Subject: Robot vacuum cleaner for our entry range

Hello,

We sell household appliances through DIY and discount stores, and we want to add a robot vacuum cleaner. We expect 50,000 a year. The buyers live in flats with hard floors and short carpet, many with pets. They will empty it every day or two without tools, and have little patience for cutting out hair.

It has to get under sofas and kitchen units: no more than 85 mm high, and a body no more than 350 mm across, not counting anything soft that reaches out. One hand should carry it, so 2.3 kg at most. We want 800 Pa of suction, and room for 400 ml or 0.15 kg of dirt. It should drive at 0.25 m/s or more, cross floor strips 5 mm high, clean along skirting boards, stay off stairs, and turn away from furniture at a touch of 6 N or less. It must run for 1.5 hours on a charge at a rated 18 W. Use is indoors and dry, IP20.

It must work with what we already stock:
- a 19 V, 0.6 A adapter with a 5.5 x 2.1 mm plug, for 14.4 V lithium-ion packs
- a dock with two sprung contacts, 78 mm apart and 40 mm behind the robot's front edge, which work from 8 to 14 mm above the floor
- an infrared remote control

The factory cost should stay under 45 euros, packing excluded.

The maker is a small-appliance firm with its own plastics, press and assembly shops. It buys tooling, castings, machined and turned parts, rubber, springs, converted sheet goods, electronics and motors from regular suppliers.

Please send us a concept with your reasons.

Regards

# The design

**What the height leaves room for**

Two limits shape this robot: 85 mm of height and 45 euros. A laser turret would add about 20 mm to a body that already needs some 76 mm for battery, deck and lid, so it fails on height, and adds cost. I steer by Hall encoders on the wheel motors, with infrared sensors behind windows in the bumper.

The battery sets the body height. 18 W for 1.5 h is 27 Wh. Four cells of 2 Ah at 14.4 V give 28.8 Wh, or 1.6 h. Lying lengthwise, even 49 mm cells don't fit the 43 mm between suction mouth and caster well, and crosswise, two end to end leave hardly any room for the bay's walls between the side-brush drives, so they stand in a row. Standing 18650 cells would be 16 mm taller and push the robot to about 92 mm. With 18500 cells the pack is 52 mm high and the robot 76 mm, at 315 mm across.

The bin takes the middle, between the wheels. The fan lies behind it, the battery and main board in front. A lid over nearly the whole top gives access to the bin, which lifts straight out by a folding handle.

**Getting the dirt to one small opening**

A driven roller across the mouth picks up more from carpet, but it needs a fifth geared motor and winds up pet hair. For mostly hard floors at this price I use two side brushes and a plain suction mouth.

The brush hubs stand 180 mm apart and the bristles reach 89 mm, so the two circles just miss each other at the centre line. At the flanks they reach 179 mm from the centre line, 21 mm past the body. Each brush has a 5,600 rpm motor and three 12:40 stages, 37:1, for about 150 rpm. The motor's 1.2 mN m x 37 x 0.73 for losses gives 0.032 N m, against 0.03 rated. The arms are soft TPU over a hard PA6 hub, so they fold at an obstacle and spare the gears.

The throat is 61 by 9 mm. At an estimated 4.5 l/s, still to be tested, air rises in it at 0.0045 / 0.00055 = 8 m/s. Four soft lips surround it: the front one ends 5 mm above the floor to let crumbs in, and the rear one ends 0.1 mm above it. Air then passes a flap, the bin, a pleated filter in the bin's rear wall, a duct and the fan, and leaves through foam and slots at the back. The bin's rear wall leans by 5 degrees, so that it wedges against its gasket as it drops in.

**Wheels that follow the floor**

At 2.0 kg, with the centre of mass estimated 38 mm ahead of the axle, each tyre carries about 7 N and the caster 5.5 N. Short carpet at a drag of 0.15, with a full bin, asks for 21 N x 0.15 = 3.2 N. Each motor gives 2.5 mN m x 60 x 0.73 = 0.11 N m. At the rated 0.10 N m on a 65 mm tyre that is 3.1 N, or 6.2 N for the pair. At 88 rpm the robot drives at 0.30 m/s.

The 60:1 takes three spur stages. Two stages would need a last wheel of about 93 teeth; at module 0.6 its case would hang less than 2 mm above the floor and catch on a 5 mm strip. With 56 teeth the case clears the floor by 12 mm.

The gear case is also the suspension arm and swings about the motor's axis, so the motor hardly moves when the wheel drops. It swings 24 degrees, which lets the tyre down by 20 mm. A 4.3 N spring pulls on a lug 29 mm from the pivot. Pull at the floor also draws the arm down, because the pivot is 34 mm up. Counting only 6.5 N on the tyre, the arm leaves its upper stop at (6.5 x 50.5 - 122) / 34 = 6.1 N, or about 5.3 N with the arm's own weight. The rated 3.1 N stays below that, so the body doesn't bob.

A 5 mm strip would stop the 20 mm caster roller: 5.5 N x tan 60 = 9.5 N, more than the wheels' rated pull. The fork therefore has a conical nose, 3 mm above the floor with a 32 degree slope, which meets the strip first. With friction of 0.25 it needs 5.5 x tan 46 = 5.7 N.

**Touch, stairs and dock**

The bumper is the front half of the rim. Two slotted tongues let it move back 4 mm and also sideways. Two springs of 1.95 N centre it, and two microswitches sense it. Three cliff sensors look down through the chassis edge. The front one is 38 mm ahead of the caster's contact, which is 0.13 s at full speed. A switch on each wheel hood senses a hanging wheel.

Two nickel-plated brass pads, 30 by 10 mm, lie 78 mm apart and 40 mm behind the front edge, 10.9 mm above the floor. The jack and main switch sit in the rear wall.

**Fifty thousand a year**

Body parts are injection-moulded ABS. At about 45 s a shot, one cavity makes a year's shells in 625 hours, and bosses, ribs and bearing seats come with the shot. Thermoformed skins would need cheaper tools, but every boss would be an extra piece. Moulding asks for walls of about 2 to 3 mm, draft of about 0.6 to 1 degree, and 3 degrees where the mould halves shut on each other along an edge.

Gears are moulded acetal; the intermediate ones run on steel pins. The wheel and brush drives share one motor pinion, four per robot, and one first gear, six per robot, which saves tools. Gaskets, foam and felt are die-cut, pads stamped, and the caster stem headed from wire. Motors, blower, pack, filter, bushes, switches and sensors are bought.

**Leads, assembly and service**

Twenty-one leads plug into the main board. The long ones lie in slotted saddles on the wheel hoods and beside the bin well. Leads with different pin-outs differ in plug series or pole count. The keys' six-pole plug is of the EH series, because in PH it would also fit the wheel sockets, where it could do harm.

Wheel and brush drives are built as units and lowered into the chassis, then duct, fan, controls, bumper and main board. The shell closes with six screws from below. Pack, bin and lid follow. The pack comes out through a one-screw door with its plug still in. The caster roller pulls out by hand.

**Check against the brief**

- Size: met, 315 mm across (limit 350) and 76 mm high (limit 85).
- Mass: estimated at 2.0 kg, within the limit of 2.3 kg; to be weighed.
- Suction: the blower is rated at 800 Pa; what arrives at the mouth is to be tested with the mouth sealed, as the trade rates it. Hardly any air flows then, so flap, filter and duct take next to nothing; in use they do use up some of it. The rating has no reserve for leaks; a shortfall would take a stronger blower.
- Dirt: met, about 500 ml to the brim against 400 ml, and 0.15 kg. A filling bin gradually covers the filter.
- Speed: met, 0.30 m/s against 0.25 m/s.
- 5 mm strips: to be tested. A tyre needs 7 N x 17.3 mm = 0.12 N m, above rated but below the 0.3 peak, and friction of 0.63. The hard brush hubs stand 7 mm above the floor and clear a strip by 2 mm; at 5 mm they could graze it. The chassis mounds close above them end at 9.8 mm, and the bristles bend down to the floor from about 8 mm.
- Skirting boards: met along the flanks, with bristles 21 mm past the body. In a corner the bristles stop about 25 mm short.
- Stairs: to be tested. No sensor looks down at the rear, so the controller lets the robot back up only over floor it has just crossed, as measured by the wheel encoders.
- Touch: estimated at 3 to 4.6 N without friction. At a friction of 0.2, a push square from the side takes 3.9 N x tan 61 = 7 N, above the 6 N allowed. Softer springs or wider-angled slots must be worked out; to be tested.
- Running time: met with a new pack, 1.6 h at 18 W; an aged pack that has lost more than 6 % falls short. I have to ask you whether the 1.5 h covers that too; it would need a larger pack.
- IP20: to be tested.
- Adapter, dock and voltage: met; charging draws 0.55 A of 0.6 A, and the pads' 10.9 mm lies within 8 to 14 mm. Remote control: receivers sit behind the windows; range to be tested.
- Emptying without tools: met. Hair: missed at the side brushes. There is no brush roller to clear, and the caster roller pulls out by hand, but taking off a side brush needs a screwdriver. It must snap onto its spindle and pull off by hand. The catch has to fit into a hub 6.3 mm high, and its half on the spindle has to pass the 6 mm bore of the bush; its shape is to be worked out, and its hold to be tested.
- Cost: not costed; it must be worked out against the 45 euros before release. Leaving out roller and turret, sharing gears and using brushed drive motors all serve it.

Some trade-offs and open points remain. The axle lies 33 mm behind the centre, because the brush gearboxes occupy the space ahead of the arms; the robot therefore needs a circle of 382 mm to spin. The arm's spring falls to about 1 N at full drop, so a hanging wheel grips poorly; a softer spring, stretched further, has to be found. Pushing the open lid back with 7 N tips the robot. The thin rear trim ring needs a high filling pressure, estimated at 112 MPa and to be tested; a second gate would lower it.

The model below is still drawn with screwed side brushes. The snap must be made before its release.

design.py (build123d, millimetres) builds the pieces and their assembly, and ends with product, the parts list, where each made piece names the folder of its shop programs. Its other words: bodies: what moves as one, the first standing still; joins: how the copies of a body hold; joints: a tree, each at 0 in the pose drawn; after: joints that move first; holds_by: the pair that keeps a setting, or hand, or load; stops: copies that meet at the end of a range; couples: gears, screws, belts and cables; followers: pushed along until they touch; rolls: how it runs on the floor; springs: their two ends; cables: drawn only; order: each copy with the way it comes from, and how far; show: about six seconds of the product at work; comes_out: pulls right out; along: threaded on before the wire is fixed; bends: pressed aside as the other moves; limbs: a latch, tab or flap that bends as part of its piece; yearly: how many are made in a year; spec: the ratings, loads, sizes and flows of such a product; drives: what moves each axis; tools: tool points with their payload. Part 1 of 4:

FILE: design.py
import functools
import math

from build123d import *


# Robot vacuum cleaner with two side brushes and a suction mouth. It drives toward -y; its left side is +x.
# Of a pair, copy 1 is on the left. Bearings round the rim count from straight ahead toward the left.
SIDES = (1, -1)
DRAFT, DEEP_DRAFT, LEAST_DRAFT = 1, 0.6, 0.55
SHUT_DRAFT = 3  # of edges along which the cavity shuts on the core
SKIN, WALL, RIB = 2.5, 2, 1.3
COVE = 0.5  # radius of a corner between walls, as a share of the wall
BOSS, PILOT, CLEAR = 6.4, 2.3, 3.3  # for ST2.9 screws
SMALL_BOSS, SMALL_PILOT, SMALL_CLEAR = 5, 1.75, 2.5  # for ST2.2 screws

# Outside
BODY_R, HEIGHT = 157.5, 76
RIM_R, RIM_Z, SEAM_Z = 157, 75, 23  # top of the white wall, and its seam with the black band
BAND_R, BAND_Z = 156.5, 16
BREAK = 2.3  # half the gap between bumper and shell
TROUGH_Z, TROUGH_FLAT_R, TROUGH_BEND, RING_T = 67.3, 146, 11, 1.8  # blue ring: lowest top, end of its flat, radius of its rise
DRUM_R, DRUM_Z, DECK_Z = 142, 68, 72  # the drum under the lid, its lower edge at the front, its top
FLANGE_R, FLANGE_Z = 140, TROUGH_Z - RING_T - WALL  # inner edge and underside of the bumper's flange
LAP_Z, LAP_GAP = (SEAM_Z + 2.5, FLANGE_Z - 1.2), 3  # the ends of the bumper swing in by this gap
LAP_R = BODY_R - SKIN - LAP_GAP
END_BEVEL, END_LAND = 28, 0.4  # at the inner corner of the bumper's ends: its angle, and the land that it leaves at the foot
RING_PEG, RING_PEG_R, RING_PEGS = 2.5, 144.6, (-80, -55, -22, 22, 55, 80)
STAKE_D, STAKE_H = 4, 0.8
LID_R, LID_T, LID_RIB_R = 144.5, 2.2, 134
LID_PAD_Y = (70, 105)  # over this run the lid thickens toward its hinge
LID_UNDER = RIM_Z - LID_T
PANEL_D, PANEL_Y, PANEL_Z, PANEL_T = 50, -92, 75.35, 0.25
WINDOW_Z, WINDOW_H, FRONT_WINDOW, SIDE_WINDOW, SIDE_WINDOW_AT = 46.5, 22, 79, 56, 76.5
VENTS, VENT_PITCH, VENT_W, VENT_H, VENT_Z = 11, 8, 3, 24, 44
HINGE_Y, HINGE_Z, HINGE_X, KNUCKLE_R, HINGE_LUG_R, CRADLE_W, BRIDGE_W = 141.8, 70, (12, 22), 2.6, 2.1, 3, 3.5  # the lid turns on two steel pins
# Just past upright a tail on each knuckle meets the deck from below. They bear the 7 N at the lid's edge that tip the robot over
LID_SWING, LID_DIP, TAIL_L, TAIL_T = 98, 0.75, 11.5, 5
HINGE_PIN_X = HINGE_X[0] - CRADLE_W - 0.5
MAGNET_D, MAGNET_H, MAGNET_Y, MAGNET_Z = 6, 2, -125, 70.8

# Chassis
FLOOR_Z, FLOOR_T, FLOOR_R, CHAMFER_RUN, NOSE_R = 11, 2.8, 137, 1.6, 142.3
INSIDE_Z = FLOOR_Z + FLOOR_T
STEPS = ((96, 13.5), (137, BAND_Z))  # where the underside rises, and to what height
LIP_H = 3
FLOOR_RIBS = ((79, -20, 79, 36, 22), (46, 72, 91, 72, 20), (46, 99, 102, 99, 20), (41, -84, 67, -108, 20), (46, 116, 59, 111, 20))  # from, to, top
RIM_RIB_R, RIM_RIBS = (138, 154), (112, 120, 143, 154)
# The fan blows into a chamber between bin well, deck and two walls; foam lines its vents
CHAMBER_X, CHAMBER_Y, CHAMBER_Z, CHAMBER_T, CHAMBER_NOTCH = 72, (67.4, 135.5), FLANGE_Z - 0.3, 2.6, (82, 56)
MUFFLER_R, MUFFLER_SPAN, MUFFLER_H = 154.8, 34, 30
DECK_RIBS = ((24, 80, 24, 139, 65), (10.6, 112, 10.6, 140.3, 66), (CHAMBER_X + 2, 60, CHAMBER_X + 2, 119.5, CHAMBER_Z - 1.7), (26, -95, 42, -125, 66), (80, -20, 120, -74, 68),
             (130.4, -8, 130.4, 36, 60))  # from, to, lower edge; the last keeps the wheel spring on its pegs
LABEL_X, LABEL_Y, LABEL_SINK = 36, (-15, 21), 0.3  # seat of the rating label
MARKS, MARK_D = (41, 74), 20
WELLS, WELL_D, WELL_Z = ((71, -112), (141.5, 13), (63, 109)), 8, 54  # screws of the shell
CLIFF_R, CLIFFS, CLIFF_L, CLIFF_W, CLIFF_Z = 139.5, (0, 69, -69), 23, 8.6, 14
CLIFF_LEG_W, CLIFF_CATCH, CLIFF_CATCH_Z = 3, 0.5, 12.8  # the sensors' snap legs
PAD_X, PAD_Y, PAD_L, PAD_W, PAD_T, PAD_SINK, PAD_FOLD, PAD_BEND = 39, -117, 30, 10, 0.4, 0.3, 4, 0.4
BAY_X, BAY_Y, BAY_Z = 40, (-79.3, -58.7), 66  # battery bay
DOOR_X, DOOR_Y, DOOR_T, DOOR_SCREW_Y = 43, (-82, -55), 1.6, -85.3
HOOK_X, HOOK_W, HOOK_REACH, HOOK_ROOM_Z = 20, 10, 1.8, 16.2  # the door's rear edge hooks over the floor
CELL_D, CELL_PITCH, CELL_L, PACK_H = 18.6, 18.4, 49, 52  # four 18500 cells in a row pass the door
PACK_X, PACK_END, PACK_SOCKET_Z = -2, 1.5 * CELL_PITCH + CELL_D / 2, 9  # its plug lies just behind the door
LEAD_SLOT = (34, 8.6, 58)  # the pack's lead leaves the bay: from x, width, from z
MOUTH_X, MOUTH_Y, MOUTH_RIM, MOUTH_EAR, MOUTH_EAR_Z = 35, (-46, -28), 4.5, (24, -23), 22
SCRAPER_Z, SCRAPER_T, SCRAPER_SLIT, SCRAPER_SHOULDER = (5, 2.5, 0.1), 1.2, 1, 1.5
FOAM_T, SQUEEZED = 4, 2.7  # gaskets of soft polyurethane, 4 kPa at this squeeze

# Caster
CASTER_Y, CASTER_WELL_R, CASTER_ROOF_Z, CASTER_BOSS_Z = -111, 21.5, 25, 36.5
FORK_R, FORK_Z, FORK_RAMP, TRAIL, ROLLER_D, ROLLER_W = 19.5, (3, 23), 32, 10, 20, 14  # the fork's cone leads the roller up a sill
STEM_D, STEM_Z, STEM_COLLAR, STEM_PRESS = 3, (18.3, 38.6), (5.5, 1), 0.06  # under 1 N at the roller swivels it
CLIP_GROOVE, CLIP_D, CLIP_T, CLIP_Z = 2.3, 6, 0.6, CASTER_BOSS_Z + 0.2  # E-clip DIN 6799
CLAW_T, CLAW_Z, CLAW_CATCH, CLAW_SLIT = 1.3, 17, 0.4, 1  # the roller pulls out by hand, to be freed of hair
KNURLED_L, KNURL_PRESS = 20, 0.04  # pins of roller and lid

# Gears: module, teeth, profile shift
PINION, FIRST_WHEEL, SECOND_WHEEL = (0.5, 12, 0.3), (0.5, 40, -0.3), (0.5, 54, -0.3)
LAST_PINION, LAST_WHEEL = (0.6, 14, 0.3), (0.6, 56, -0.3)
BACKLASH, FACE, PINION_FACE, LAST_FACE = 0.1, 3, 3.7, 5
PIN_D, PIN_L, LONG_PIN_L, PIN_PRESS, PIN_PLAY, PIN_BOSS, BOX_T = 2, 12, 14, 0.03, 0.2, 4.8, 1.6
SHAFT_FLAT, PINION_PRESS, SHAFT_END = 1.5, 0.02, 0.6  # the motors' shafts: across the flat, interference, length beyond the pinion
STAGE = PINION[0] * (PINION[1] + FIRST_WHEEL[1]) / 2
SECOND_AT = STAGE + PINION[0] * (PINION[1] + SECOND_WHEEL[1]) / 2
ARM = SECOND_AT + LAST_PINION[0] * (LAST_PINION[1] + LAST_WHEEL[1]) / 2

# Drive wheels. An arm's own x runs from pivot to axle, and its z outward from the gear case's inner face.
TRACK, TYRE_D, TYRE_W, HUB_D, TYRE_STRETCH, BLOCKS = 215, 65, 19, 57, 1.1, 24
CASE_X, PIVOT_Y, PIVOT_Z, DROP = 118, -17, 34, 24
DROOP = math.degrees(math.asin((PIVOT_Z - TYRE_D / 2) / ARM))
AXLE_Y = PIVOT_Y + ARM * math.cos(math.radians(DROOP))
WHEEL_AT = TRACK / 2 - TYRE_W / 2 - CASE_X
CASE_R, CASE_H, CASE_SCREWS = (15, 19.8), 11.2, ((-9, 0), (62.3, 16.9), (62.3, -16.9))
LEVEL_Z, PIN_TOP = (2.1, 4.1, 10.5), 12.4  # output gear, first gear, top of the second gear; end of their pins
MOTOR_D, MOTOR_L, MOTOR_HOLES, MOTOR_BOSS = 24.4, 30.8, 17, 6.4  # size 370 can, two M3
SLEEVE_D, JOURNAL_D, TRUNNION_D = 29.4, 27.6, 8
BUSH_D, BUSH_OD, BUSH_L, BUSH_LIP, STUB_D, WHEEL_HEX, HEX_PLAY = 8, 12, 8, 1.2, 6, 6, 0.12
AXLE_NECK = BOX_T - BUSH_L - BUSH_LIP - 0.6
AXLE_END = WHEEL_AT + WALL + 0.6  # the wheel seats on the neck, and leaves room for the gate's vestige at this end
WHEEL_PINION_Z, BRUSH_PINION_Z, MOTOR_THREAD_L = LEVEL_Z[1] - 0.4, BOX_T + 0.1, 3  # from the motor's face
LUG_R, LUG_W, LUG_T, PEG_D, PEG_HEAD, FINGER_L = 29, 5, 3.5, 4, 5.2, 7
POCKET = ((92, -33), (132, -33), (132, 54), (127, 60), (119, 60), (119, 75), (92, 75))
POCKET_R = 1.5  # of its corners
OPENING_Y, OPENING_RAMP = -10, (-18, 11.8)  # the floor is open behind this; ahead of it, it thins under the hanging gear case
HOOD_Z, HOOD_ARCH_R, HOOD_END_R, HOOD_SCREWS = 58, 36.5, 15, ((82.5, 50), (110, -42.5), (141.5, 38))
HOOD_TIES = ((9, 0), (0, 9), (-9, 0))  # from each screw to the pocket's wall
HOOD_STOP_Z = TYRE_D / 2 + CASE_R[1] + 0.1
# The spring is wound open, and pulls 4.3 N. Against it and the drive's own moment, the 6.5 N on the tyre keep the arm on its upper stop
# up to 5.3 N of pull (3.1 N are rated): by then the tyre slips
SPRING_X, SPRING_PEG_Y, SPRING_D, SPRING_WIRE, SPRING_COILS, SPRING_FREE = 125.5, 42, 7, 0.7, 36, 54
LUG_Y = LUG_R * math.sin(math.radians(DROP / 2))  # the lug swings so far to each side of the pivot
LUG_Z = PIVOT_Z + LUG_R * math.cos(math.radians(DROP / 2))
SPRING_START = PIVOT_Y - LUG_Y - (PEG_D + SPRING_WIRE) / 2
SPRING_L = SPRING_PEG_Y + (PEG_D + SPRING_WIRE) / 2 - SPRING_START

# Side brushes. A gearbox's own x runs from the brush to the motor.
BRUSH_X, BRUSH_Y, BRUSH_R, BOX_TURN = 90, -65, 89, 35
BRUSH_ANGLES, BRUSH_TEETH_ON = (-83, -103), (-12, -2)  # first tuft; teeth by which the output gear is turned
MOUND_R, MOUND_TOP_R, MOUND_Z, MOUND_HOLE = 35, 13, 9.8, 14
BOX_R, BOX_Z, BOX_NOSE_Z = 13, (18.2, 30.6), 14.3
BOX_EARS, BOX_SCREWS = ((-18.5, 0), (27, 18.5), (27, -18.5)), ((12, 15), (12, -15))
BRUSH_LEVELS, BRUSH_PIN_Z = (30.2, 26.8, 23.3), 17.2  # tops of the three wheels; foot of their pins
BRUSH_MOTOR_D, BRUSH_MOTOR_L, BRUSH_MOTOR_HOLES = 32, 19.5, 16  # size 500 can, two M2.5
SPINDLE_D, SPINDLE_TIP, BRUSH_HEX, SPINDLE_Z, BRUSH_BUSH = 6, 3, 5, 10, (9, 4)
BRUSH_HUB_R, BRUSH_ARM_R, BRUSH_ARM_W, BRUSH_HUB_Z, FELT_T = 12, 37, (5, 6), (7, 9.2), 1  # the arms are soft, and fold aside at about 1 N
BRUSH_CORE_D, BRUSH_KEY_R, BRUSH_SLEEVE = 9.6, 7.5, (26, 3.6)  # hard core and its keys; where an arm thickens round its tuft, and to what
BRUSH_MID_Z = sum(BRUSH_HUB_Z) / 2
TUFT_FROM, TUFT_ROOT, TUFT_FAN, STRANDS, TUFT_Z = 28, 3.2, 17, 13, (BRUSH_MID_Z - 1, BRUSH_MID_Z + 1)

# Bumper mechanism
BUMP, BUMP_SPREAD, SKIRT_R, TAB_Z = 4, 40, 146.8, (23.5, 25.5)  # each tongue can move so far, within this angle of straight back
SKIRT_SCREW_R, SKIRT_SCREWS = 152.2, (-60, -49, -18, 18, 49, 60)  # the last pair stands clear of the windows
RISER_X, RISER_R = (41, 100), SKIRT_R - (TAB_Z[0] - BAND_Z - WALL) * math.tan(math.radians(SHUT_DRAFT))  # the risers lean in toward the tabs
TONGUE, TONGUE_W, SLEEVE_BORE, TONGUE_SLEEVE, TONGUE_SLEEVE_H = (90, -100), 16.5, 3.1, 6, 3.6
SLIDER_X, SLIDER_Y, SKID_Y = 137.2, (-22, -8), -12  # near each end a tab lies on a skid, so that a high blow can't tip the bumper
BUMP_SPRING_X, BUMP_SPRING_Y, BUMP_SPRING_D, BUMP_WIRE, BUMP_COILS, BUMP_FREE, BUMP_SEAT_L = 59.5, (-126, -108), 5.5, 0.45, 10, 24, 4
SENSOR_R, SENSOR_L, SENSOR_H, SENSOR_HOLES = 146.5, 40, 16, 32  # obstacle boards
EMITTER_X, ECHO_Y, REMOTE_Y = 10, 4, -3  # infrared LEDs
EMITTER_TUBE, ECHO_TUBE, TUBE_T, BAFFLE_Z = (3.2, 5.4), (5.4, 3.9), 1, (3, 4.2)

# Lever microswitch 13 x 6
SUB_MICROSWITCH_LEVER_HX = -5.4  # lever's hinge along x
SUB_MICROSWITCH_LEVER_HY = 5.3  # lever's hinge above the mounting holes
SUB_MICROSWITCH_LEVER_REACH = 10.8  # lever's length from its hinge
SUB_MICROSWITCH_LEVER_LIFT = 12.5  # lever's slope at rest
SUB_MICROSWITCH_LEVER_WIDE = 3.2  # lever width
SUB_MICROSWITCH_LEVER_ROLLER = 0  # roller diameter, 0 for a plain lever
SUB_MICROSWITCH_LEVER_RISE = 0  # roller's axis above the lever
SUB_MICROSWITCH_LEVER_L = 12.8  # case length
SUB_MICROSWITCH_LEVER_H = 6.5  # case height
SUB_MICROSWITCH_LEVER_T = 5.8  # case thickness
SUB_MICROSWITCH_LEVER_BELOW = 1.5  # mounting holes above the case's foot
SUB_MICROSWITCH_LEVER_PITCH = 6.5  # between the mounting holes
SUB_MICROSWITCH_LEVER_HOLE = 2  # mounting hole
SUB_MICROSWITCH_LEVER_PX = -1.5  # plunger from the middle, along x
SUB_MICROSWITCH_LEVER_PD = 1.6  # plunger diameter
SUB_MICROSWITCH_LEVER_TX = [-5.08, 0, 5.08]  # terminals along x
SUB_MICROSWITCH_LEVER_TERM_W = 1.2  # terminal width
SUB_MICROSWITCH_LEVER_TERM_L = 3.5  # terminal length
SUB_MICROSWITCH_LEVER_TERM_T = 0.5  # terminal thickness
SUB_MICROSWITCH_LEVER_EYE = 0  # hole in the terminal, 0 for none

# Rocker switch 15 x 10.5
ROCKER_SWITCH_L = 15  # rim length, in front of the panel
ROCKER_SWITCH_W = 10.5  # rim width
ROCKER_SWITCH_RIM = 1.5  # rim thickness
ROCKER_SWITCH_CUT_L = 13.5  # cut-out length
ROCKER_SWITCH_CUT_W = 8.5  # cut-out width
ROCKER_SWITCH_PANEL_MIN = 0.8  # thinnest panel
ROCKER_SWITCH_PANEL_MAX = 2  # thickest panel
ROCKER_SWITCH_DEPTH = 10.5  # body depth behind the panel's front, without the tabs
ROCKER_SWITCH_TILT = 11  # tilt of the rocker to either side
ROCKER_SWITCH_TAB_W = 2.8  # width of the push-on tabs
ROCKER_SWITCH_TAB_L = 6  # length of the tabs
ROCKER_SWITCH_TABS = [[0, 0], [5, 0]]  # tabs' places, x and y

# Grommet 6 x 4
RUBBER_GROMMET_HOLE = 6  # hole in the panel
RUBBER_GROMMET_T = 1.5  # panel thickness
RUBBER_GROMMET_BORE = 4  # bore
RUBBER_GROMMET_OD = 9  # flange diameter
RUBBER_GROMMET_F = 1.5  # flange thickness, each side
RUBBER_GROMMET_H = 4.5  # height over all
RUBBER_GROMMET_SKIN = 0  # skin that closes the bore at the outer face, 0 if open

# Seats of the microswitches
SWITCH_L, SWITCH_T, SWITCH_FOOT = SUB_MICROSWITCH_LEVER_L, SUB_MICROSWITCH_LEVER_T, SUB_MICROSWITCH_LEVER_BELOW
SWITCH_HOLES, SWITCH_HOLE, LEVER_AT = SUB_MICROSWITCH_LEVER_PITCH, SUB_MICROSWITCH_LEVER_HOLE, (SUB_MICROSWITCH_LEVER_HX, SUB_MICROSWITCH_LEVER_HY)
LEVER_STROKE, SWITCH_BOSS, SWITCH_PILOT = 9, 4, 1.35  # pilot for ST1.7 screws
PRESSED = LEVER_AT[1] + SUB_MICROSWITCH_LEVER_REACH * math.sin(math.radians(SUB_MICROSWITCH_LEVER_LIFT - LEVER_STROKE)) + 0.15
BUMP_SWITCH = (33, -128, 21.5)
LIFT_SWITCH = (109, PIVOT_Y + LUG_Y + PEG_D / 2 + PRESSED, HOOD_Z + 1.5)
BIN_SWITCH_Y = -21.5

# Bin, duct and fan
BIN_X, BIN_Y, BIN_Z, BIN_LEAN = 71, (-16, 58), 64, 5  # the rear wall leans, so that it wedges on its gasket
BIN_NOSE_X, BIN_NOSE_Y, BIN_NOSE_Z, BIN_PLAY, BIN_R = 37, -50, 36, 1.2, 4
BIN_BACK = BIN_Y[1] + (BIN_Z - INSIDE_Z) * math.tan(math.radians(BIN_LEAN))
MOUTH_Z, BIN_STOP_X = BIN_NOSE_Z - SQUEEZED, 55
COVER_Z, WELL_BACK = BIN_Z + WALL, BIN_BACK + 1.6
# The cover's loop latches let go at 3 N on their lips, and are strained by 0.9 %
LATCH_Y, LATCH_W, LATCH_T, LATCH_Z, LATCH_LIP, LEDGE_W, LEDGE_T = 24, 20, (1.65, 1.3), 48, 4, 10, 1.35
HANDLE_X, HANDLE_Y, HANDLE_Z, HANDLE_L, HANDLE_T, HANDLE_LEG, HANDLE_BAR = 33.3, 18, COVER_Z + 2.8, 34, 3, 5, 7  # it turns over the full bin's centre of mass
EAR_T, EAR_R, DIP_X, DIP_Y, DIP_H = 3, 3, 14, (-34, 2), 6  # its ears, and the dip for the finger that raises it
INLET_X, INLET_Y, FLAP_Y, FLAP_T = 31, (-41.5, -31.5), (-46.3, -29.5), 0.05  # some 60 Pa open the flap
FILTER_Z, FILTER_W, FILTER_H, FILTER_L, FILTER_RIM, FILTER_T, PLEATS, MESH_T = 41, 80, 33, 12, 3, 1.5, 19, 0.5
BEAD_W, BEAD_H, BEAD_RETURN, PULL_TAB = 12, 0.45, 35, (24, 11)  # the filter frame snaps in by two beads, and pulls out by a tab
DUCT_X, DUCT_Y, DUCT_Z, DUCT_R, PLENUM_Y, PLENUM_Z = 47, (62.9, 141), (21, 36), 5, 76, 63
DUCT_SCREWS, GRILLE = ((52, 84), (52, 126)), (6, 2, 10.5, 12)  # windows across and up, and their size
FAN_Y, FAN_R, FAN_H, FAN_EYE, FAN_LUG_R, FAN_LUGS, FAN_LUG_Z, FAN_OUTLET = 108, 30, 19, 27, 36.5, (20, 135, 215), 10, (38, 20)
FAN_Z = DUCT_Z[1] + SQUEEZED
IMPELLER_R, BLADES = 24, 9
GROMMET_T = RUBBER_GROMMET_T
FAN_SEAT_Z, FAN_SPIGOT_H = FAN_Z + FAN_LUG_Z - RUBBER_GROMMET_F, RUBBER_GROMMET_H - 0.2

# Electrics
BOARD_Z, BOARD_T, SMALL_BOARD_T = 40, 1.6, 1.2
BOARD = ((44, -84), (44, -62), (76, -62), (76, -92), (44, -130))  # left half
BOARD_SCREWS = ((60, -78), (28, -104))
KEY_PITCH, KEY_D, KEY_H, KEY_SCREW_X, KEY_BOARD = 22, 13, 5.3, 14, (35, 35)
KEY_DISH_D, KEY_DISH_H = 20, 0.6  # the film lies free over each key, and gives at 2 N
PLATE_AT, PLATE_R, PLATE_W, PLATE_Z, BEZEL, CONTROLS_Z = -132, 150.3, 44, (BAND_Z + FLOOR_T, 46), (36, 17), 35
ROCKER_X, ROCKER_PIVOT, JACK_X, JACK_D = -7, ROCKER_SWITCH_RIM / 2, 9.5, 8
PLUG_Z, WIRE_D = BOARD_Z + BOARD_T + 8, 1.3
# The long leads lie one over the other in slotted saddles: on each wheel hood, where the deck shuts them in, and on the floor beside the bin well
SADDLE_SLOT, SADDLE_PRONG, SADDLE_STEP = 2, 1.6, 1.4
HOOD_SADDLES, HOOD_SADDLE_Z = ((93.5, -17), (86, 20), (86, 60)), (HOOD_Z + 0.5, DECK_Z - SKIN - 1)
FLOOR_SADDLES, FLOOR_SADDLE_Z = ((43.5, -22.5), (33.5, -22.5)), (INSIDE_Z + 0.5, INSIDE_Z + 6)
SOCKETS = {  # on the main board: x, y, turn
    "left wheel": (66, -66, 0), "right wheel": (-66, -66, 0), "left lift": (52, -66, 0), "right lift": (-52, -66, 0),
    "left brush": (72, -73.8, 90), "right brush": (-72, -73.8, 90), "fan": (72, -85, 90), "jack": (-71.5, -84.5, 90),
    "battery": (48.5, -74, 90), "switch": (-48.5, -76, 90),
    "left cliff": (65.5, -98, 50), "right cliff": (-65.5, -98, -50), "left sensor": (56.5, -108.7, 50), "right sensor": (-56.5, -108.7, -50),
    "bin": (48.5, -118.2, 50), "pads": (-48.5, -118.2, -50), "left bump": (35, -126, 0), "right bump": (-35, -126, 0),
    "front cliff": (-18, -126, 0), "front sensor": (0, -126, 0), "keys": (20, -126, 0)}
PLUG_PITCH = {"PH": 2, "EH": 2.5, "XH": 2.5}
PLUG_SERIES = dict.fromkeys(SOCKETS, "PH") | dict.fromkeys(("left brush", "right brush", "switch", "fan", "keys"), "EH") | dict.fromkeys(("jack", "pads"), "XH")

STANDING = (Align.CENTER, Align.CENTER, Align.MIN)
HANGING = (Align.CENTER, Align.CENTER, Align.MAX)
CUT, COMMON = Mode.SUBTRACT, Mode.INTERSECT


# Sketches and features that many pieces share

def tan(degrees):
    return math.tan(math.radians(degrees))


def polar(r, degrees):
    return r * math.cos(math.radians(degrees)), r * math.sin(math.radians(degrees))


def bearing(r, degrees):
    return polar(r, degrees - 90)


def both(*places):
    return [(s * x, y) for x, y in places for s in SIDES]


def oblong(x0, x1, y0, y1, r=0):
    with BuildSketch() as outline:
        with Locations(((x0 + x1) / 2, (y0 + y1) / 2)):
            Rectangle(abs(x1 - x0), abs(y1 - y0))
        if r:
            fillet(outline.vertices(), r)
    return outline.sketch


def centred(width, height, r=0):
    return oblong(-width / 2, width / 2, -height / 2, height / 2, r)


def figure(points, r=0, grow=0):
    """A polygon, grown all round and with rounded corners."""
    turning = sum(a[0] * b[1] - a[1] * b[0] for a, b in zip(points, [*points[1:], points[0]]))
    with BuildSketch() as outline:
        Polygon(*(points if turning > 0 else points[::-1]), align=None)
        if grow:
            offset(amount=grow, kind=Kind.INTERSECTION)
        if r:
            fillet(outline.vertices(), r)
    return outline.sketch


def symmetric(half):
    return [*half, *[(-x, y) for x, y in half[::-1]]]


def stadium(length, width):
    with BuildSketch() as outline:
        SlotOverall(length, width)
    return outline.sketch


def hexagon(across):
    with BuildSketch() as outline:
        RegularPolygon(across / 2, 6, major_radius=False)
    return outline.sketch


def pad(outline, z0, z1, draft=DRAFT, mode=Mode.ADD, r=0):
    """Extrudes an outline from z0 up or down to z1; it narrows on the way by the draft, and its edge at z1 is rounded by r."""
    with BuildPart() as prism:
        extrude(outline, abs(z1 - z0), taper=draft)
        if r:
            fillet(prism.faces().sort_by(Axis.Z)[-1].edges(), r)
    add((prism.part if z1 > z0 else prism.part.mirror(Plane.XY)).moved(Pos(0, 0, z0)), mode=mode)


def level(edges, z):
    """The edges that lie at that height."""
    return edges.filter_by(lambda edge: all(abs((edge @ t).Z - z) < 0.01 for t in (0, 0.5, 1)))


def upright(edges):
    return edges.filter_by(lambda edge: abs((edge % 0.5).Z) > 0.9)


def nearest(items, *points):
    """For each point, the edge or vertex that is nearest to it."""
    return [items.sort_by_distance(point)[0] for point in points]


def post(places, d, z0, z1, draft=DEEP_DRAFT, mode=Mode.ADD):
    """Round posts or holes, d across at z0 and narrowing to z1."""
    height = abs(z1 - z0)
    with Locations(*[Location((x, y, z0), (0 if z1 > z0 else 180, 0, 0)) for x, y in places]):
        if draft:
            Cone(d / 2, d / 2 - height * tan(draft), height, align=STANDING, mode=mode)
        else:
            Cylinder(d / 2, height, align=STANDING, mode=mode)


def bore(places, d, z0, z1, draft=0):
    post(places, d, z0, z1, draft, CUT)


def pilot(places, d, mouth, end):
    """Cored holes for thread-forming screws, with a lead-in."""
    bore(places, d, mouth, end, DEEP_DRAFT if abs(end - mouth) > 8 else 0)
    bore(places, d + 0.8, mouth, mouth + math.copysign(0.5, end - mouth), 45)


def switch_seat(pins, screws, root, z):
    """A microswitch lies on two posts: one locates it with a pin, the other takes its screw."""
    post(pins + screws, SWITCH_BOSS, root, z)
    post(pins, SWITCH_HOLE - 0.1, z, z + 3, 0)
    pilot(screws, SWITCH_PILOT, z, z - 4.4)


def ribs(lines, root, thickness=RIB + 0.3):
    """Straight ribs, each with its mirror image, that grow from the level root."""
    for x0, y0, x1, y1, crest in lines:
        with Locations(*[Location((s * (x0 + x1) / 2, (y0 + y1) / 2), math.degrees(math.atan2(y1 - y0, s * (x1 - x0)))) for s in SIDES]):
            pad(centred(math.hypot(x1 - x0, y1 - y0), thickness), root, crest, DEEP_DRAFT)


def saddle(root, floor, top, tie=0):
    """Two prongs, for wires that run along y; a tie joins them to a wall at +x."""
    half = SADDLE_SLOT / 2 + SADDLE_PRONG + (top - root) * tan(DEEP_DRAFT)
    pad(oblong(-half, half + tie, -0.7 - (top - root) * tan(DEEP_DRAFT), 0.7 + (top - root) * tan(DEEP_DRAFT)), root, top, DEEP_DRAFT)
    pad(centred(SADDLE_SLOT + 0.2, 4), top, floor, DEEP_DRAFT, CUT)


def spin(section, mode=Mode.ADD):
    """Revolves a section, drawn as (radius, height), about z."""
    with BuildPart() as round_body:
        revolve((Plane.XZ * section).faces(), Axis.Z)
    add(round_body.part, mode=mode)


def across(section, x0, x1, mode=Mode.ADD):
    """Extrudes a section, drawn as (y, z), along x."""
    extrude((Plane.YZ.offset(x0) * section).faces(), x1 - x0, dir=(1, 0, 0), mode=mode)


CENTRE = [(0, 0)]


def teeth(module, count, shift, half_turned=False):
    """An involute spur gear, 20 degrees, with a tooth (or a gap) on the x axis."""
    pressure = math.radians(20)
    pitch, root, tip = (module * (count / 2 + k + shift) for k in (0, -1.25, 1))
    base = module * count / 2 * math.cos(pressure)

    def flank(r, tooth, side):
        roll = math.acos(min(base / r, 1))
        half = (math.pi / 2 + 2 * shift * math.tan(pressure) - BACKLASH / module / 2) / count + math.tan(pressure) - pressure - math.tan(roll) + roll
        return polar(r, 360 * (tooth + half_turned / 2) / count + side * math.degrees(half))

    edges = []
    for k in range(count):
        edges += [Edge.make_three_point_arc(*(flank(r, k, -1) for r in (root, pitch, tip))), Edge.make_line(flank(tip, k, -1), flank(tip, k, 1)),
                  Edge.make_three_point_arc(*(flank(r, k, 1) for r in (tip, pitch, root))), Edge.make_line(flank(root, k, 1), flank(root, k + 1, -1))]
    return Face(Wire(edges))


# Where the modules stand

def arm_place(side):
    run, fall = polar(1, -DROOP)
    return Location(Plane((side * CASE_X, PIVOT_Y, PIVOT_Z), x_dir=(0, run, fall), z_dir=(side, 0, 0)))


def box_place(side):
    return Location((side * BRUSH_X, BRUSH_Y, 0), (0, 0, 90 + side * (90 - BOX_TURN)))


def facing(degrees, r, z):
    """On the rim at that bearing: z points outward and y up."""
    return Rot(0, 0, degrees) * Location((0, -r, z), (90, 0, 0))


def bin_back(out=0):
    """On the bin's leaning rear wall, at the middle of the filter: z points rearward and y up."""
    y = BIN_Y[1] + (FILTER_Z - INSIDE_Z) * tan(BIN_LEAN)
    return Location((0, y, FILTER_Z), (-BIN_LEAN, 0, 0)) * Rot(0, 0, 180) * Rot(90, 0, 0) * Pos(0, 0, out)


def seen_from_above(place, points):
    return [tuple((place * Pos(x, y)).position)[:2] for x, y in points]


WELL_PLACES, BOARD_PLACES, DUCT_PLACES = both(*WELLS), both(*BOARD_SCREWS), both(*DUCT_SCREWS)
BOX_PLACES = [p for s in SIDES for p in seen_from_above(box_place(s), BOX_EARS)]
HOOD_PLACES = [(s * x, y) for s in SIDES for x, y in HOOD_SCREWS]
SKIRT_PLACES = [bearing(SKIRT_SCREW_R, a) for a in SKIRT_SCREWS]
FRONT_PEGS, REAR_PEGS = ([bearing(RING_PEG_R, a + turn) for a in RING_PEGS] for turn in (0, 180))
FAN_PLACES = [polar(FAN_LUG_R, a) for a in FAN_LUGS]
KEY_PLACES = [(0, s * KEY_PITCH / 2) for s in SIDES]
GEAR_PINS, BRUSH_PINS = [(STAGE, 0), (SECOND_AT, 0)], [(2 * STAGE, 0), (STAGE, 0)]
BIN_SWITCH_Z = BIN_NOSE_Z - PRESSED
(BUMP_PIN, BUMP_SCREW), (LIFT_PIN, LIFT_SCREW) = ([(x + s * SWITCH_HOLES / 2, y) for s in SIDES] for x, y, _ in (BUMP_SWITCH, LIFT_SWITCH))


# Chassis

@functools.cache
def hull(inset, top):
    """The chassis as a solid, or the room inside it: a chamfered dish, wider behind the bumper, with two mounds and two steps."""
    def chamfer_r(z):
        return FLOOR_R + CHAMFER_RUN * (z - FLOOR_Z - 1.2 * inset)

    low, nose, band, shelf = MOUND_Z - 2, NOSE_R - inset, BAND_R - 1.4 * inset, BAND_Z + inset
    knee, lean = low + (nose - chamfer_r(low)) / CHAMFER_RUN, (top - SEAM_Z) * tan(DRAFT)
    with BuildSketch() as mound:
        with BuildLine():
            arc = RadiusArc((MOUND_TOP_R, MOUND_Z + inset), (MOUND_R + 1, FLOOR_Z + inset + 0.3), -5 * MOUND_R)
            Polyline(arc @ 1, (0, (arc @ 1).Y), (0, MOUND_Z + inset), arc @ 0)
        make_face()
    with BuildPart() as under:
        levels = [FLOOR_Z] + [z for _, z in STEPS]
        ramps = [p for (y, z), before in zip(STEPS, levels) for p in ((y - 2 - inset / 3, before + inset), (y + 2 - inset / 3, z + inset))]
        across(figure([(-170, 0), (-170, FLOOR_Z + inset), *ramps, (170, BAND_Z + inset), (170, 0)]), -170, 170)
        with Locations(*both((BRUSH_X, BRUSH_Y))):
            spin(mound.sketch, CUT)
    with BuildSketch() as rear:
        edge = [(band - 0.1, shelf)] if inset == FLOOR_T else [(band - 1, shelf), (band - 0.1, shelf + 1)]
        add(figure([(0, low), (chamfer_r(low), low), (chamfer_r(shelf), shelf), *edge, (band + lean, top), (0, top)]))
        if inset == FLOOR_T:
            fillet(nearest(rear.vertices(), *edge), COVE * FLOOR_T)
    with BuildSketch() as front:
        add(figure([(0, low), (chamfer_r(low), low), (nose - 0.15, knee), (nose + lean, top), (0, top)]))
        if inset == FLOOR_T:
            fillet(nearest(front.vertices(), (nose, knee)), COVE * FLOOR_T)
    with BuildPart() as dish:
        spin(rear.sketch)
        pad(oblong(-170, 170, -170, BREAK + inset + 0.3), 0, top + 1, DEEP_DRAFT, CUT)
        spin(front.sketch)
        add(under.part, mode=CUT)
    return dish.part


def pocket_outline(grow=0, side=1):
    return figure([(side * x, y) for x, y in POCKET], POCKET_R + grow, grow)


def duct_outline(inset=0):
    return oblong(inset - DUCT_X, DUCT_X - inset, DUCT_Y[0] + inset, DUCT_Y[1] - inset, DUCT_R - inset)


def door_outline(grow=0):
    with BuildSketch() as outline:
        add(oblong(-DOOR_X - grow, DOOR_X + grow, DOOR_Y[0] - grow, DOOR_Y[1] + grow, 2))
        add(oblong(-4.5 - grow, 4.5 + grow, DOOR_SCREW_Y - 2.8 - grow, DOOR_Y[1] - 5, 2))
    return outline.sketch


def bay_outline(grow=0):
    return oblong(-BAY_X - grow, BAY_X + grow, BAY_Y[0] - grow, BAY_Y[1] + grow, 2 + grow)


def cliff_outline(grow=0, r=1.5):
    return oblong(-CLIFF_L / 2 - grow, CLIFF_L / 2 + grow, -CLIFF_R - CLIFF_W / 2 - grow, -CLIFF_R + CLIFF_W / 2 + grow, r)


def cliff_window():
    """About the sensor's middle; the ends are square where its legs pass."""
    with BuildSketch() as outline:
        SlotOverall(CLIFF_L - 1, CLIFF_W - 1)
        Rectangle(CLIFF_L - 1, CLIFF_LEG_W + 0.6)
    return outline.sketch


def hook_slots():
    """Through the bay's rear wall, from below."""
    with BuildPart() as slots:
        with Locations(*both((HOOK_X, 0))):
            pad(oblong(-HOOK_W / 2 - 0.4, HOOK_W / 2 + 0.4, BAY_Y[1] - 1, DOOR_Y[1]), FLOOR_Z + DOOR_T, HOOK_ROOM_Z)
    return slots.part


def pivot_bearings():
    """Half of each lies in the chassis and half in the hood: a wide one for the motor sleeve, a small one for the trunnion."""
    with BuildPart() as seats:
        for x, d in ((POCKET[0][0] - 1, JOURNAL_D), (POCKET[1][0] + 1, TRUNNION_D)):
            with Locations(Location((x, PIVOT_Y, PIVOT_Z), (0, 90, 0))):
                Cylinder(d / 2 + 0.15, 5)
    return seats.part


def footed(outline, top, floor=INSIDE_Z, start=-BODY_R, draft=DEEP_DRAFT, r=0):
    """A wall or block in the chassis, with a radius round its foot on that level of the floor, which begins at y = start."""
    with BuildPart() as block:
        pad(offset(outline, COVE * WALL + 0.2, kind=Kind.INTERSECTION, mode=Mode.PRIVATE), floor, MOUND_Z, 0)
        pad(outline, MOUND_Z, top, draft, r=r)
        fillet(level(block.edges(Select.NEW), floor), COVE * WALL)
        pad(oblong(-BODY_R, BODY_R, start, BODY_R), MOUND_Z, top, DEEP_DRAFT, COMMON)
    return block.part


def chassis_fittings():
    """All that stands on the floor inside the chassis."""
    root, floors = MOUND_Z, [(-BODY_R, INSIDE_Z), *[(y + 1.5, z + FLOOR_T) for y, z in STEPS]]
    with BuildPart() as fittings:
        for side in SIDES:
            add(footed(pocket_outline(WALL + 0.3, side), PIVOT_Z))
        post(HOOD_PLACES, BOSS + 0.4, root, PIVOT_Z)
        post(BOARD_PLACES, BOSS + 0.4, root, BOARD_Z)
        for (x, y), (dx, dy) in zip(HOOD_SCREWS, HOOD_TIES):  # ribs tie the hood's bosses to the pocket
            with Locations(*both((x + dx / 2, y + dy / 2))):
                pad(centred(abs(dx) + RIB + 0.4, abs(dy) + RIB + 0.4), root, PIVOT_Z - 2, DEEP_DRAFT)
        post(WELL_PLACES, WELL_D + 2 * WALL, root, WELL_Z)
        with Locations(*both((POCKET[1][0] + 2 * WALL, WELLS[1][1]))):  # the side wells are joined to the pockets
            pad(centred(6, WELL_D + 1), root, PIVOT_Z - 0.5, DEEP_DRAFT)
        post(BOX_PLACES, BOSS + 0.3, root, BOX_Z[1])
        post(both(MOUTH_EAR), BOSS, root, MOUTH_EAR_Z)
        add(with_mirror(footed(Pos(BRUSH_X, BRUSH_Y) * disc(MOUND_HOLE + 2 * WALL), BOX_NOSE_Z - 0.4, MOUND_Z + FLOOR_T)))
        post(both(TONGUE), 9, root, TAB_Z[0])
        with Locations(*both(TONGUE)):
            pad(centred(TONGUE_W - 0.5, RIB + 0.5), root, TAB_Z[0], DEEP_DRAFT)
        ribs([(POCKET[1][0] + 1, SKID_Y, NOSE_R, SKID_Y, TAB_Z[0])], root, RIB + 0.5)
        ribs([*FLOOR_RIBS, *[(*bearing(RIM_RIB_R[0], a), *bearing(RIM_RIB_R[1], a), SEAM_Z - 0.5) for a in RIM_RIBS]], root, RIB + 0.5)
        for start, floor in floors[:2]:
            add(with_mirror(footed(oblong(CHAMBER_X - CHAMBER_T / 2, CHAMBER_X + CHAMBER_T / 2, *CHAMBER_Y), CHAMBER_Z, floor, start)))
        with Locations((CHAMBER_X, CHAMBER_NOTCH[0])):  # for the fan's leads
            pad(centred(2 * CHAMBER_T, SADDLE_SLOT + 0.4), CHAMBER_Z, CHAMBER_NOTCH[1], DRAFT, CUT)
        with Locations(*[Location(place, 90) for place in FLOOR_SADDLES]):
            saddle(root, *FLOOR_SADDLE_Z)
        # caster well, battery bay and the boss of its door
        add(footed(Pos(0, CASTER_Y) * disc(2 * (CASTER_WELL_R + WALL)), CASTER_ROOF_Z + WALL, draft=DRAFT, r=(1 + COVE) * WALL))
        post([(0, CASTER_Y)], STEM_D + 2 * SKIN, CASTER_ROOF_Z, CASTER_BOSS_Z)
        pad(bay_outline(WALL), root, BAY_Z + WALL, DEEP_DRAFT, r=(1 + COVE) * WALL)
        pad(door_outline(1.5), root, INSIDE_Z + DOOR_T)
        pad(oblong(-2.3, 2.3, CASTER_Y + CASTER_WELL_R, BAY_Y[0]), root, INSIDE_Z + 6)
        # tub under the fan duct, with a lip that locates it
        for start, floor in floors:
            add(footed(Pos(0, -0.1) * duct_outline(-0.1), DUCT_Z[0], floor, start))
        pad(duct_outline(WALL + 0.2), DUCT_Z[0], DUCT_Z[0] + 1.5)
        pad(duct_outline(WALL + 1.3), DUCT_Z[0] + 1.5, INSIDE_Z, DRAFT, CUT, COVE * WALL)
        post(DUCT_PLACES, SMALL_BOSS + 0.2, root, DUCT_Z[0])
        with Locations(*[Rot(0, 0, a) for a in CLIFFS]):
            pad(cliff_outline(WALL), root, SEAM_Z)
        # cradles of the bumper's springs, seats of its switches, pocket of the bin switch
        seat, axis_z = BUMP_SPRING_D / 2 + 0.2, sum(TAB_Z) / 2
        with Locations(*both((BUMP_SPRING_X, BUMP_SPRING_Y[1]))):
            pad(oblong(-seat - 1.6, seat + 1.6, -BUMP_SEAT_L, WALL + 0.2), root, axis_z + seat, DEEP_DRAFT)
            pad(oblong(-seat, seat, -8, 0), axis_z + seat, root, DEEP_DRAFT, CUT)
            pad(oblong(-0.8, 0.8, -BUMP_SEAT_L, 1), root, axis_z - BUMP_SPRING_D / 2, DEEP_DRAFT)
        switch_seat(both(BUMP_PIN), both(BUMP_SCREW), root, BUMP_SWITCH[2])
        with Locations((0, BIN_SWITCH_Y)):
            foot, top = BIN_SWITCH_Z - SWITCH_FOOT, BIN_SWITCH_Z + 1.5
            pad(centred(SWITCH_L + 3.2, SWITCH_T + 3.2), root, top, DEEP_DRAFT)
            pad(centred(SWITCH_L + 0.2, SWITCH_T + 0.2), top, foot, 0, CUT)
            pad(oblong(-SWITCH_L / 2, SWITCH_L, -1.7, 1.7), top, root, DEEP_DRAFT, CUT)
        with Locations(Rot(0, 0, PLATE_AT) * Pos(0, WALL / 2 - PLATE_R)):  # slots for the switch plate
            with Locations(*both((PLATE_W / 2 - 0.4, 0))):
                pad(centred(5, WALL + 3.4), root, CONTROLS_Z - 3, DEEP_DRAFT)
            pad(centred(PLATE_W + 0.4, WALL + 0.4), CONTROLS_Z - 3, PLATE_Z[0], DEEP_DRAFT, CUT)
        add(hull(FLOOR_T / 2, HEIGHT), mode=COMMON)
    return fittings.part


@functools.cache
def make_chassis():
    with BuildPart() as lip:
        inner = BODY_R - SKIN - 0.2
        spin(figure([(inner - 3, SEAM_Z), (inner, SEAM_Z), (inner - 0.05, SEAM_Z + LIP_H - 0.5), (inner - 0.5, SEAM_Z + LIP_H), (inner - 3, SEAM_Z + LIP_H)]))
        pad(oblong(-170, 170, -170, BREAK + 3), SEAM_Z + LIP_H, SEAM_Z, 0, CUT)
    with BuildPart() as chassis:
        add(hull(0, SEAM_Z))
        add(lip.part)
        with Locations(*[Rot(0, 0, a) for a in CLIFFS]):  # the rim bulges round the cliff sensors
            pad(cliff_outline(WALL + 0.1), SEAM_Z, FLOOR_Z + 0.5)
        add(hull(FLOOR_T, SEAM_Z + LIP_H + 1), mode=CUT)
        add(chassis_fittings())
        # wheel pockets
        for side in SIDES:
            with BuildPart(mode=CUT):
                pad(pocket_outline(0, side), PIVOT_Z, MOUND_Z, DEEP_DRAFT)
                across(figure([(-40, 0), (OPENING_Y, 0), (OPENING_Y, OPENING_RAMP[1]), (OPENING_RAMP[0], INSIDE_Z), (OPENING_RAMP[0], PIVOT_Z), (-40, PIVOT_Z)]), -170, 170, CUT)
                pad(pocket_outline(0, side), PIVOT_Z, INSIDE_Z, DEEP_DRAFT, r=COVE * WALL)
        add([pivot_bearings(), pivot_bearings().mirror(Plane.YZ)], mode=CUT)
        # hollows from below
        bore(WELL_PLACES, WELL_D, MOUND_Z, WELL_Z - WALL, DEEP_DRAFT)
        bore(WELL_PLACES, CLEAR, WELL_Z - WALL, WELL_Z)
        pad(Pos(0, CASTER_Y) * disc(2 * CASTER_WELL_R), MOUND_Z, CASTER_ROOF_Z, DRAFT, CUT, COVE * WALL)
        bore([(0, CASTER_Y)], STEM_D + 0.4, CASTER_ROOF_Z, CASTER_BOSS_Z, LEAST_DRAFT)
        pad(bay_outline(), FLOOR_Z, BAY_Z, DEEP_DRAFT, CUT, COVE * WALL)
        pad(door_outline(), FLOOR_Z, FLOOR_Z + DOOR_T, 0, CUT)
        add(hook_slots(), mode=CUT)
        with Locations(*both((HOOK_X, DOOR_Y[1]))):
            pad(oblong(-HOOK_W / 2 - 0.3, HOOK_W / 2 + 0.3, -0.3, 2), HOOK_ROOM_Z - 0.3, INSIDE_Z, 0, CUT)
        x, width, z = LEAD_SLOT
        pad(oblong(x, BAY_X + 6, (sum(BAY_Y) - width) / 2, (sum(BAY_Y) + width) / 2), BAY_Z + WALL, z, SHUT_DRAFT, CUT)
        pad(mouth_outline(), FLOOR_Z, INSIDE_Z, 0, CUT)
        pad(oblong(-LABEL_X, LABEL_X, *LABEL_Y, 0.5), FLOOR_Z, FLOOR_Z + LABEL_SINK, 0, CUT)
        bore(both((BRUSH_X, BRUSH_Y)), MOUND_HOLE, MOUND_Z, BOX_NOSE_Z, DEEP_DRAFT)
        with Locations(*[Rot(0, 0, a) for a in CLIFFS]):
            pad(cliff_outline(0.1), SEAM_Z, CLIFF_Z, DEEP_DRAFT, CUT)
            with Locations((0, -CLIFF_R)):
                pad(cliff_window(), FLOOR_Z - 1, CLIFF_Z, 0, CUT)
                pad(centred(CLIFF_L + 0.8, CLIFF_LEG_W + 0.6), FLOOR_Z - 1, CLIFF_CATCH_Z, 0, CUT)
        with Locations(*both((PAD_X, PAD_Y))):
            pad(oblong(-PAD_L / 2 - 0.5, PAD_L / 2 + 0.5, -PAD_W / 2 - 0.5, PAD_W / 2 + 0.5, 1), FLOOR_Z, FLOOR_Z + PAD_SINK, 0, CUT)
            pad(oblong(-PAD_L / 2 - 0.5, PAD_L / 2 + 0.5, -PAD_W / 2, PAD_W + 3, 4), FLOOR_Z, FLOOR_Z + PAD_SINK, 0, CUT)
            with Locations(*both((PAD_L / 2 - 0.5, 0))):
                pad(centred(1.2, PAD_W + 0.2), FLOOR_Z, INSIDE_Z + 1, 0, CUT)
        with Locations(*both(MARKS)):
            spin(figure([(MARK_D / 2 - 0.6, FLOOR_Z), (MARK_D / 2, FLOOR_Z + 0.5), (MARK_D / 2 + 0.6, FLOOR_Z)]), CUT)
        pilot(HOOD_PLACES, PILOT, PIVOT_Z, BAND_Z + 2)
        pilot(BOARD_PLACES, PILOT, BOARD_Z, BAND_Z + 2)
        pilot(BOX_PLACES, PILOT, BOX_Z[1], INSIDE_Z)
        pilot(both(MOUTH_EAR), PILOT, MOUTH_EAR_Z, INSIDE_Z)
        pilot(both(TONGUE), PILOT, TAB_Z[0], INSIDE_Z)
        pilot(DUCT_PLACES, SMALL_PILOT, DUCT_Z[0], DUCT_Z[0] - 5.6)
        pilot([(0, DOOR_SCREW_Y)], SMALL_PILOT, FLOOR_Z + DOOR_T, INSIDE_Z + 5)
    return chassis.part


def make_battery_door():
    top, edge, under = FLOOR_Z + DOOR_T, DOOR_Y[1] - 0.2, INSIDE_Z + 0.1
    hook = figure([(edge - DOOR_T, top), (edge, top), (edge, under), (DOOR_Y[1] + HOOK_REACH - 0.5, under), (DOOR_Y[1] + HOOK_REACH, under + 0.4),
                   (DOOR_Y[1] + HOOK_REACH, under + DOOR_T), (edge - DOOR_T, under + DOOR_T)])
    with BuildPart() as door:
        pad(door_outline(-0.2), FLOOR_Z, top, 0)
        for s in SIDES:
            across(hook, s * HOOK_X - HOOK_W / 2, s * HOOK_X + HOOK_W / 2)
        bore([(0, DOOR_SCREW_Y)], SMALL_CLEAR, FLOOR_Z, top)
    return door.part


def pad_strip(folded):
    """A charging pad: a channel whose legs pass through the floor, and are then folded over inside."""
    half, depth, outer = PAD_L / 2, FLOOR_T - PAD_SINK + 2 * PAD_T, PAD_BEND + PAD_T
    leg = depth + PAD_FOLD - 2 * outer + math.pi / 2 * (PAD_BEND + PAD_T / 2)
    with BuildPart() as strip:
        with BuildSketch(Plane.XZ):
            top = depth if folded else leg + 2
            add(oblong(-half, half, 0, top, outer))
            add(oblong(PAD_T - half, half - PAD_T, PAD_T, top - PAD_T, PAD_BEND), mode=CUT)
            add(oblong(PAD_FOLD - half, half - PAD_FOLD, depth / 2, top) if folded else oblong(-half, half, leg, top), mode=CUT)
        extrude(amount=PAD_W / 2, both=True)
    return strip.part


def make_charging_pad():
    return pad_strip(True)


def mouth_outline(grow=0):
    return oblong(-MOUTH_X - grow, MOUTH_X + grow, MOUTH_Y[0] - grow, MOUTH_Y[1] + grow, max(4 + grow, 1))

def make_suction_mouth():
    foot = INSIDE_Z + SCRAPER_SHOULDER
    with BuildPart() as mouth:
        pad(mouth_outline(WALL - MOUTH_RIM), MOUTH_EAR_Z, foot, DRAFT)
        pad(mouth_outline(WALL - MOUTH_RIM), MOUTH_EAR_Z, MOUTH_Z, DEEP_DRAFT)
        with Locations(*both(MOUTH_EAR)):
            pad(oblong(-4, 4, -11, 3.8, 2), MOUTH_EAR_Z, MOUTH_EAR_Z + WALL, 0)
        pad(mouth_outline(-MOUTH_RIM), foot, MOUTH_Z, DEEP_DRAFT, CUT)
        bore(both(MOUTH_EAR), CLEAR, MOUTH_EAR_Z, MOUTH_EAR_Z + WALL)
    return mouth.part


def sheet(outline, thickness, hole=None):
    """A piece cut from sheet."""
    with BuildPart() as piece:
        with BuildSketch():
            add(outline)
            if hole:
                add(hole, mode=CUT)
        extrude(amount=thickness)
    return piece.part


def disc(d):
    with BuildSketch() as outline:
        Circle(d / 2)
    return outline.sketch


def make_scraper():
    """A soft rim with four lips, parted at the corners so that each folds over a sill. Its shoulder lies on the floor, and the mouth keeps it down."""
    x, front, rear, top = MOUTH_X - MOUTH_RIM, MOUTH_Y[0] + MOUTH_RIM, MOUTH_Y[1] - MOUTH_RIM, INSIDE_Z + SCRAPER_SHOULDER
    with BuildPart() as scraper:
        pad(mouth_outline(SCRAPER_SHOULDER), INSIDE_Z, top, 0)
        pad(mouth_outline(), INSIDE_Z, FLOOR_Z, DRAFT)
        pad(mouth_outline(-MOUTH_RIM), FLOOR_Z, top, DEEP_DRAFT, CUT)
        pad(oblong(-x - SCRAPER_T, x + SCRAPER_T, front - SCRAPER_T, front), FLOOR_Z, SCRAPER_Z[0], DEEP_DRAFT)
        for s in SIDES:
            pad(oblong(s * x, s * (x + SCRAPER_T), front + SCRAPER_SLIT, rear - SCRAPER_SLIT), FLOOR_Z, SCRAPER_Z[1], DEEP_DRAFT)
        pad(oblong(-x - SCRAPER_T, x + SCRAPER_T, rear, rear + SCRAPER_T), FLOOR_Z, SCRAPER_Z[2], DEEP_DRAFT)
    return scraper.part


def make_mouth_gasket():
    return sheet(mouth_outline(FOAM_T - MOUTH_RIM), FOAM_T, mouth_outline(-MOUTH_RIM))


def make_battery_cushion():
    return sheet(centred(3 * CELL_D, CELL_D - 3, 2), 2)


# Caster

def fork_bowl(inset, top):
    low, r = FORK_Z[0] + inset, FORK_R - inset
    foot = FORK_R / 3 - inset * tan(FORK_RAMP / 2)
    with BuildSketch() as section:
        add(figure([(0, low), (foot, low), (r - 0.2, low + (r - 0.2 - foot) * tan(FORK_RAMP)), (r, top), (0, top)]))
        fillet(section.vertices().filter_by(lambda v: v.X > 1 and v.Y < top - 1), 6 - inset)
    return section.sketch


def roller_room(grow=0):
    return oblong(-ROLLER_W / 2 - 0.5 - grow, ROLLER_W / 2 + 0.5 + grow, TRAIL - ROLLER_D / 2 - 2 - grow, FORK_R + 5)


def axle_seat():
    """Through the left cheek. The floor presses the axle up and back into solid plastic; a claw in front keeps it from falling out."""
    r, root, low, cheek = (PIN_D + PIN_PLAY) / 2, CLAW_Z - ROLLER_D / 2, FORK_Z[0] - ROLLER_D / 2, ROLLER_W / 2 + WALL + 0.2
    barb, claw = r + CLAW_CATCH - PIN_D, -r - CLAW_SLIT - CLAW_T
    with BuildPart() as room:
        with BuildSketch(Plane.YZ.offset(ROLLER_W / 2)):
            with Locations((TRAIL, ROLLER_D / 2)):
                Circle(r)
                add(figure([(r, 0), (r, low), (barb - 2, low), (barb, -r - 0.2), (barb, 0)]))
                add(oblong(-r - CLAW_SLIT, 0.2 - r, 0, root))
                add(oblong(claw - CLAW_SLIT, claw, low, root))
        extrude(amount=FORK_R)
        pad(oblong(cheek, ROLLER_W / 2 + FORK_R, TRAIL + claw - CLAW_SLIT, TRAIL + 2), FORK_Z[0], CLAW_Z, 0)
    return room.part


def make_caster_fork():
    (low, top), collar = FORK_Z, CASTER_ROOF_Z - STEM_COLLAR[1]
    with BuildPart() as housing:
        pad(roller_room(WALL), low, top, DRAFT)
        spin(fork_bowl(WALL / 2, top), COMMON)
    with BuildPart() as fork:
        spin(fork_bowl(0, top))
        spin(fork_bowl(WALL, top), CUT)
        add(housing.part)
        pad(roller_room(), low, top - WALL, DRAFT, CUT)
        post(CENTRE, BOSS, top - WALL, STEM_Z[0] - 0.3, 0)
        post(CENTRE, BOSS, top, collar, 0)
        pilot(CENTRE, STEM_D - STEM_PRESS, collar, STEM_Z[0] - 0.3)
        add([axle_seat(), axle_seat().mirror(Plane.YZ)], mode=CUT)
    return fork.part


def stem_section():
    """As headed, with its collar; as (radius, height)."""
    (low, top), r, rim, collar = STEM_Z, STEM_D / 2, STEM_COLLAR[0] / 2, CASTER_ROOF_Z - STEM_COLLAR[1]
    return [(0, low), (r - 0.3, low), (r, low + 0.3), (r, collar), (rim, collar), (rim, CASTER_ROOF_Z), (r, CASTER_ROOF_Z), (r, top - 0.3), (r - 0.3, top), (0, top)]


def make_caster_stem():
    with BuildPart() as stem:
        spin(figure(stem_section()))
        spin(oblong(CLIP_GROOVE / 2, STEM_D, CLIP_Z, CLIP_Z + CLIP_T + 0.05), CUT)
    return stem.part


def make_caster_roller():
    r, half = ROLLER_D / 2, ROLLER_W / 2
    with BuildSketch() as section:
        with BuildLine():
            crown = ThreePointArc((r - 1.4, -half), (r, 0), (r - 1.4, half))
            Polyline(crown @ 1, (0, half), (0, -half), crown @ 0)
        make_face()
        for s in SIDES:
            add(figure([(2.7, s * half), (2.85, s), (r - 3, s), (r - 2.8, s * half)]), mode=CUT)
    with BuildPart() as roller:
        spin(section.sketch)
        bore(CENTRE, PIN_D - KNURL_PRESS, -half, half)
    return roller.part


# Upper shell, lid and bumper

def wall_r(z):
    """The outside of the white wall."""
    return BODY_R - (BODY_R - RIM_R) * (z - SEAM_Z) / (RIM_Z - SEAM_Z)


def trough(inner, depth, thickness, outer):
    """A layer of the trough's section, flat inside and rising to the rim; depth counts from the top of the blue ring."""
    centre = (TROUGH_FLAT_R, TROUGH_Z + TROUGH_BEND)
    with BuildSketch() as layer:
        for below, mode in ((depth + thickness, Mode.ADD), (depth, CUT)):
            with BuildLine():
                rise = CenterArc(centre, TROUGH_BEND + below, -90, 90)
                Polyline(rise @ 1, (inner, centre[1]), (inner, TROUGH_Z - below), rise @ 0)
            make_face(mode=mode)
        add(oblong(inner, outer, SEAM_Z, RIM_Z), mode=COMMON)
    return layer.sketch


def rim_section(inner):
    """The white wall with its rim, and the flange that carries the blue ring."""
    with BuildSketch() as section:
        add(figure([(BODY_R, SEAM_Z), (RIM_R, RIM_Z), (RIM_R - WALL + 0.1, RIM_Z), (RIM_R - SKIN, TROUGH_Z), (BODY_R - SKIN, SEAM_Z)]))
        fillet(section.vertices().group_by(Axis.Y)[-1], 0.5)
        add(trough(inner, RING_T, WALL, RIM_R - WALL + 0.3))
        fillet(nearest(section.vertices(), (RIM_R - SKIN, TROUGH_Z + 1.5)), COVE * SKIN)
        fillet(nearest(section.vertices(), (RIM_R - SKIN, TROUGH_Z - 1)), SKIN / 4)  # more would sink the white wall
    return section.sketch


def half_way(side):
    """Cuts a ring off at the break: 1 leaves its rear half, -1 its front half."""
    pad(oblong(-170, 170, -side * 170, side * (BREAK + 0.3)), HEIGHT, BAND_Z - 1, DEEP_DRAFT, CUT)


def bin_outline(grow=0, back=BIN_BACK):
    half = [(BIN_NOSE_X, BIN_NOSE_Y), (BIN_NOSE_X, BIN_Y[0]), (BIN_X, BIN_Y[0]), (BIN_X, back)]
    return figure(symmetric(half), BIN_R, grow)


def bin_well(grow, floor):
    """The well, with a pocket at each side for the latch of the bin's cover."""
    x, y = BIN_X + LATCH_LIP + 3.2 + grow, LATCH_W / 2 + 2 + grow
    with BuildPart() as well:
        pad(bin_outline(BIN_PLAY + grow, WELL_BACK), DECK_Z, floor, DEEP_DRAFT)
        pad(oblong(-x, x, LATCH_Y - y, LATCH_Y + y, 2 + grow), DECK_Z, LATCH_Z - LATCH_LIP - 4.5 - grow, DRAFT, r=COVE * WALL + grow)
        if grow == WALL:
            fillet(well.edges(Select.NEW).filter_by(lambda edge: edge.center().Z < DECK_Z - 1), COVE * WALL)
    return well.part


def bin_stops():
    """Two ribs in the well take the thrust of the filter gasket; their ramps lead the bin in."""
    wall, foot, knee = BIN_Y[0] - BIN_PLAY - 0.5, INSIDE_Z + 0.4, BIN_Z - 5
    with BuildPart() as stops:
        with Locations(*both((BIN_STOP_X, 0))):
            pad(oblong(-1.3, 1.3, wall - 1, BIN_Y[0] + 2), foot, BIN_Z, DEEP_DRAFT)
        face = [(BIN_Y[0] - 0.04 + (BIN_Z - z) * tan(DRAFT), z) for z in (foot, knee)]
        across(figure([(wall, foot), *face, (wall, BIN_Z)]), -BIN_X, BIN_X, COMMON)
    return stops.part


def hinge_places():
    return both((sum(HINGE_X) / 2, HINGE_Y))


def vent_slots():
    with BuildPart() as slots:
        with BuildSketch(facing(180, DRUM_R, VENT_Z)):
            with GridLocations(VENT_PITCH, 0, VENTS, 1):
                SlotOverall(VENT_H, VENT_W, rotation=90)
        extrude(amount=BODY_R - DRUM_R + 1)
    return slots.part


def lap_section(front):
    low, top = LAP_Z[0], TROUGH_Z - 0.1
    return figure([(front + 0.5, low), (2 * BREAK, low), (2 * BREAK + 0.5, top), (front, top)])
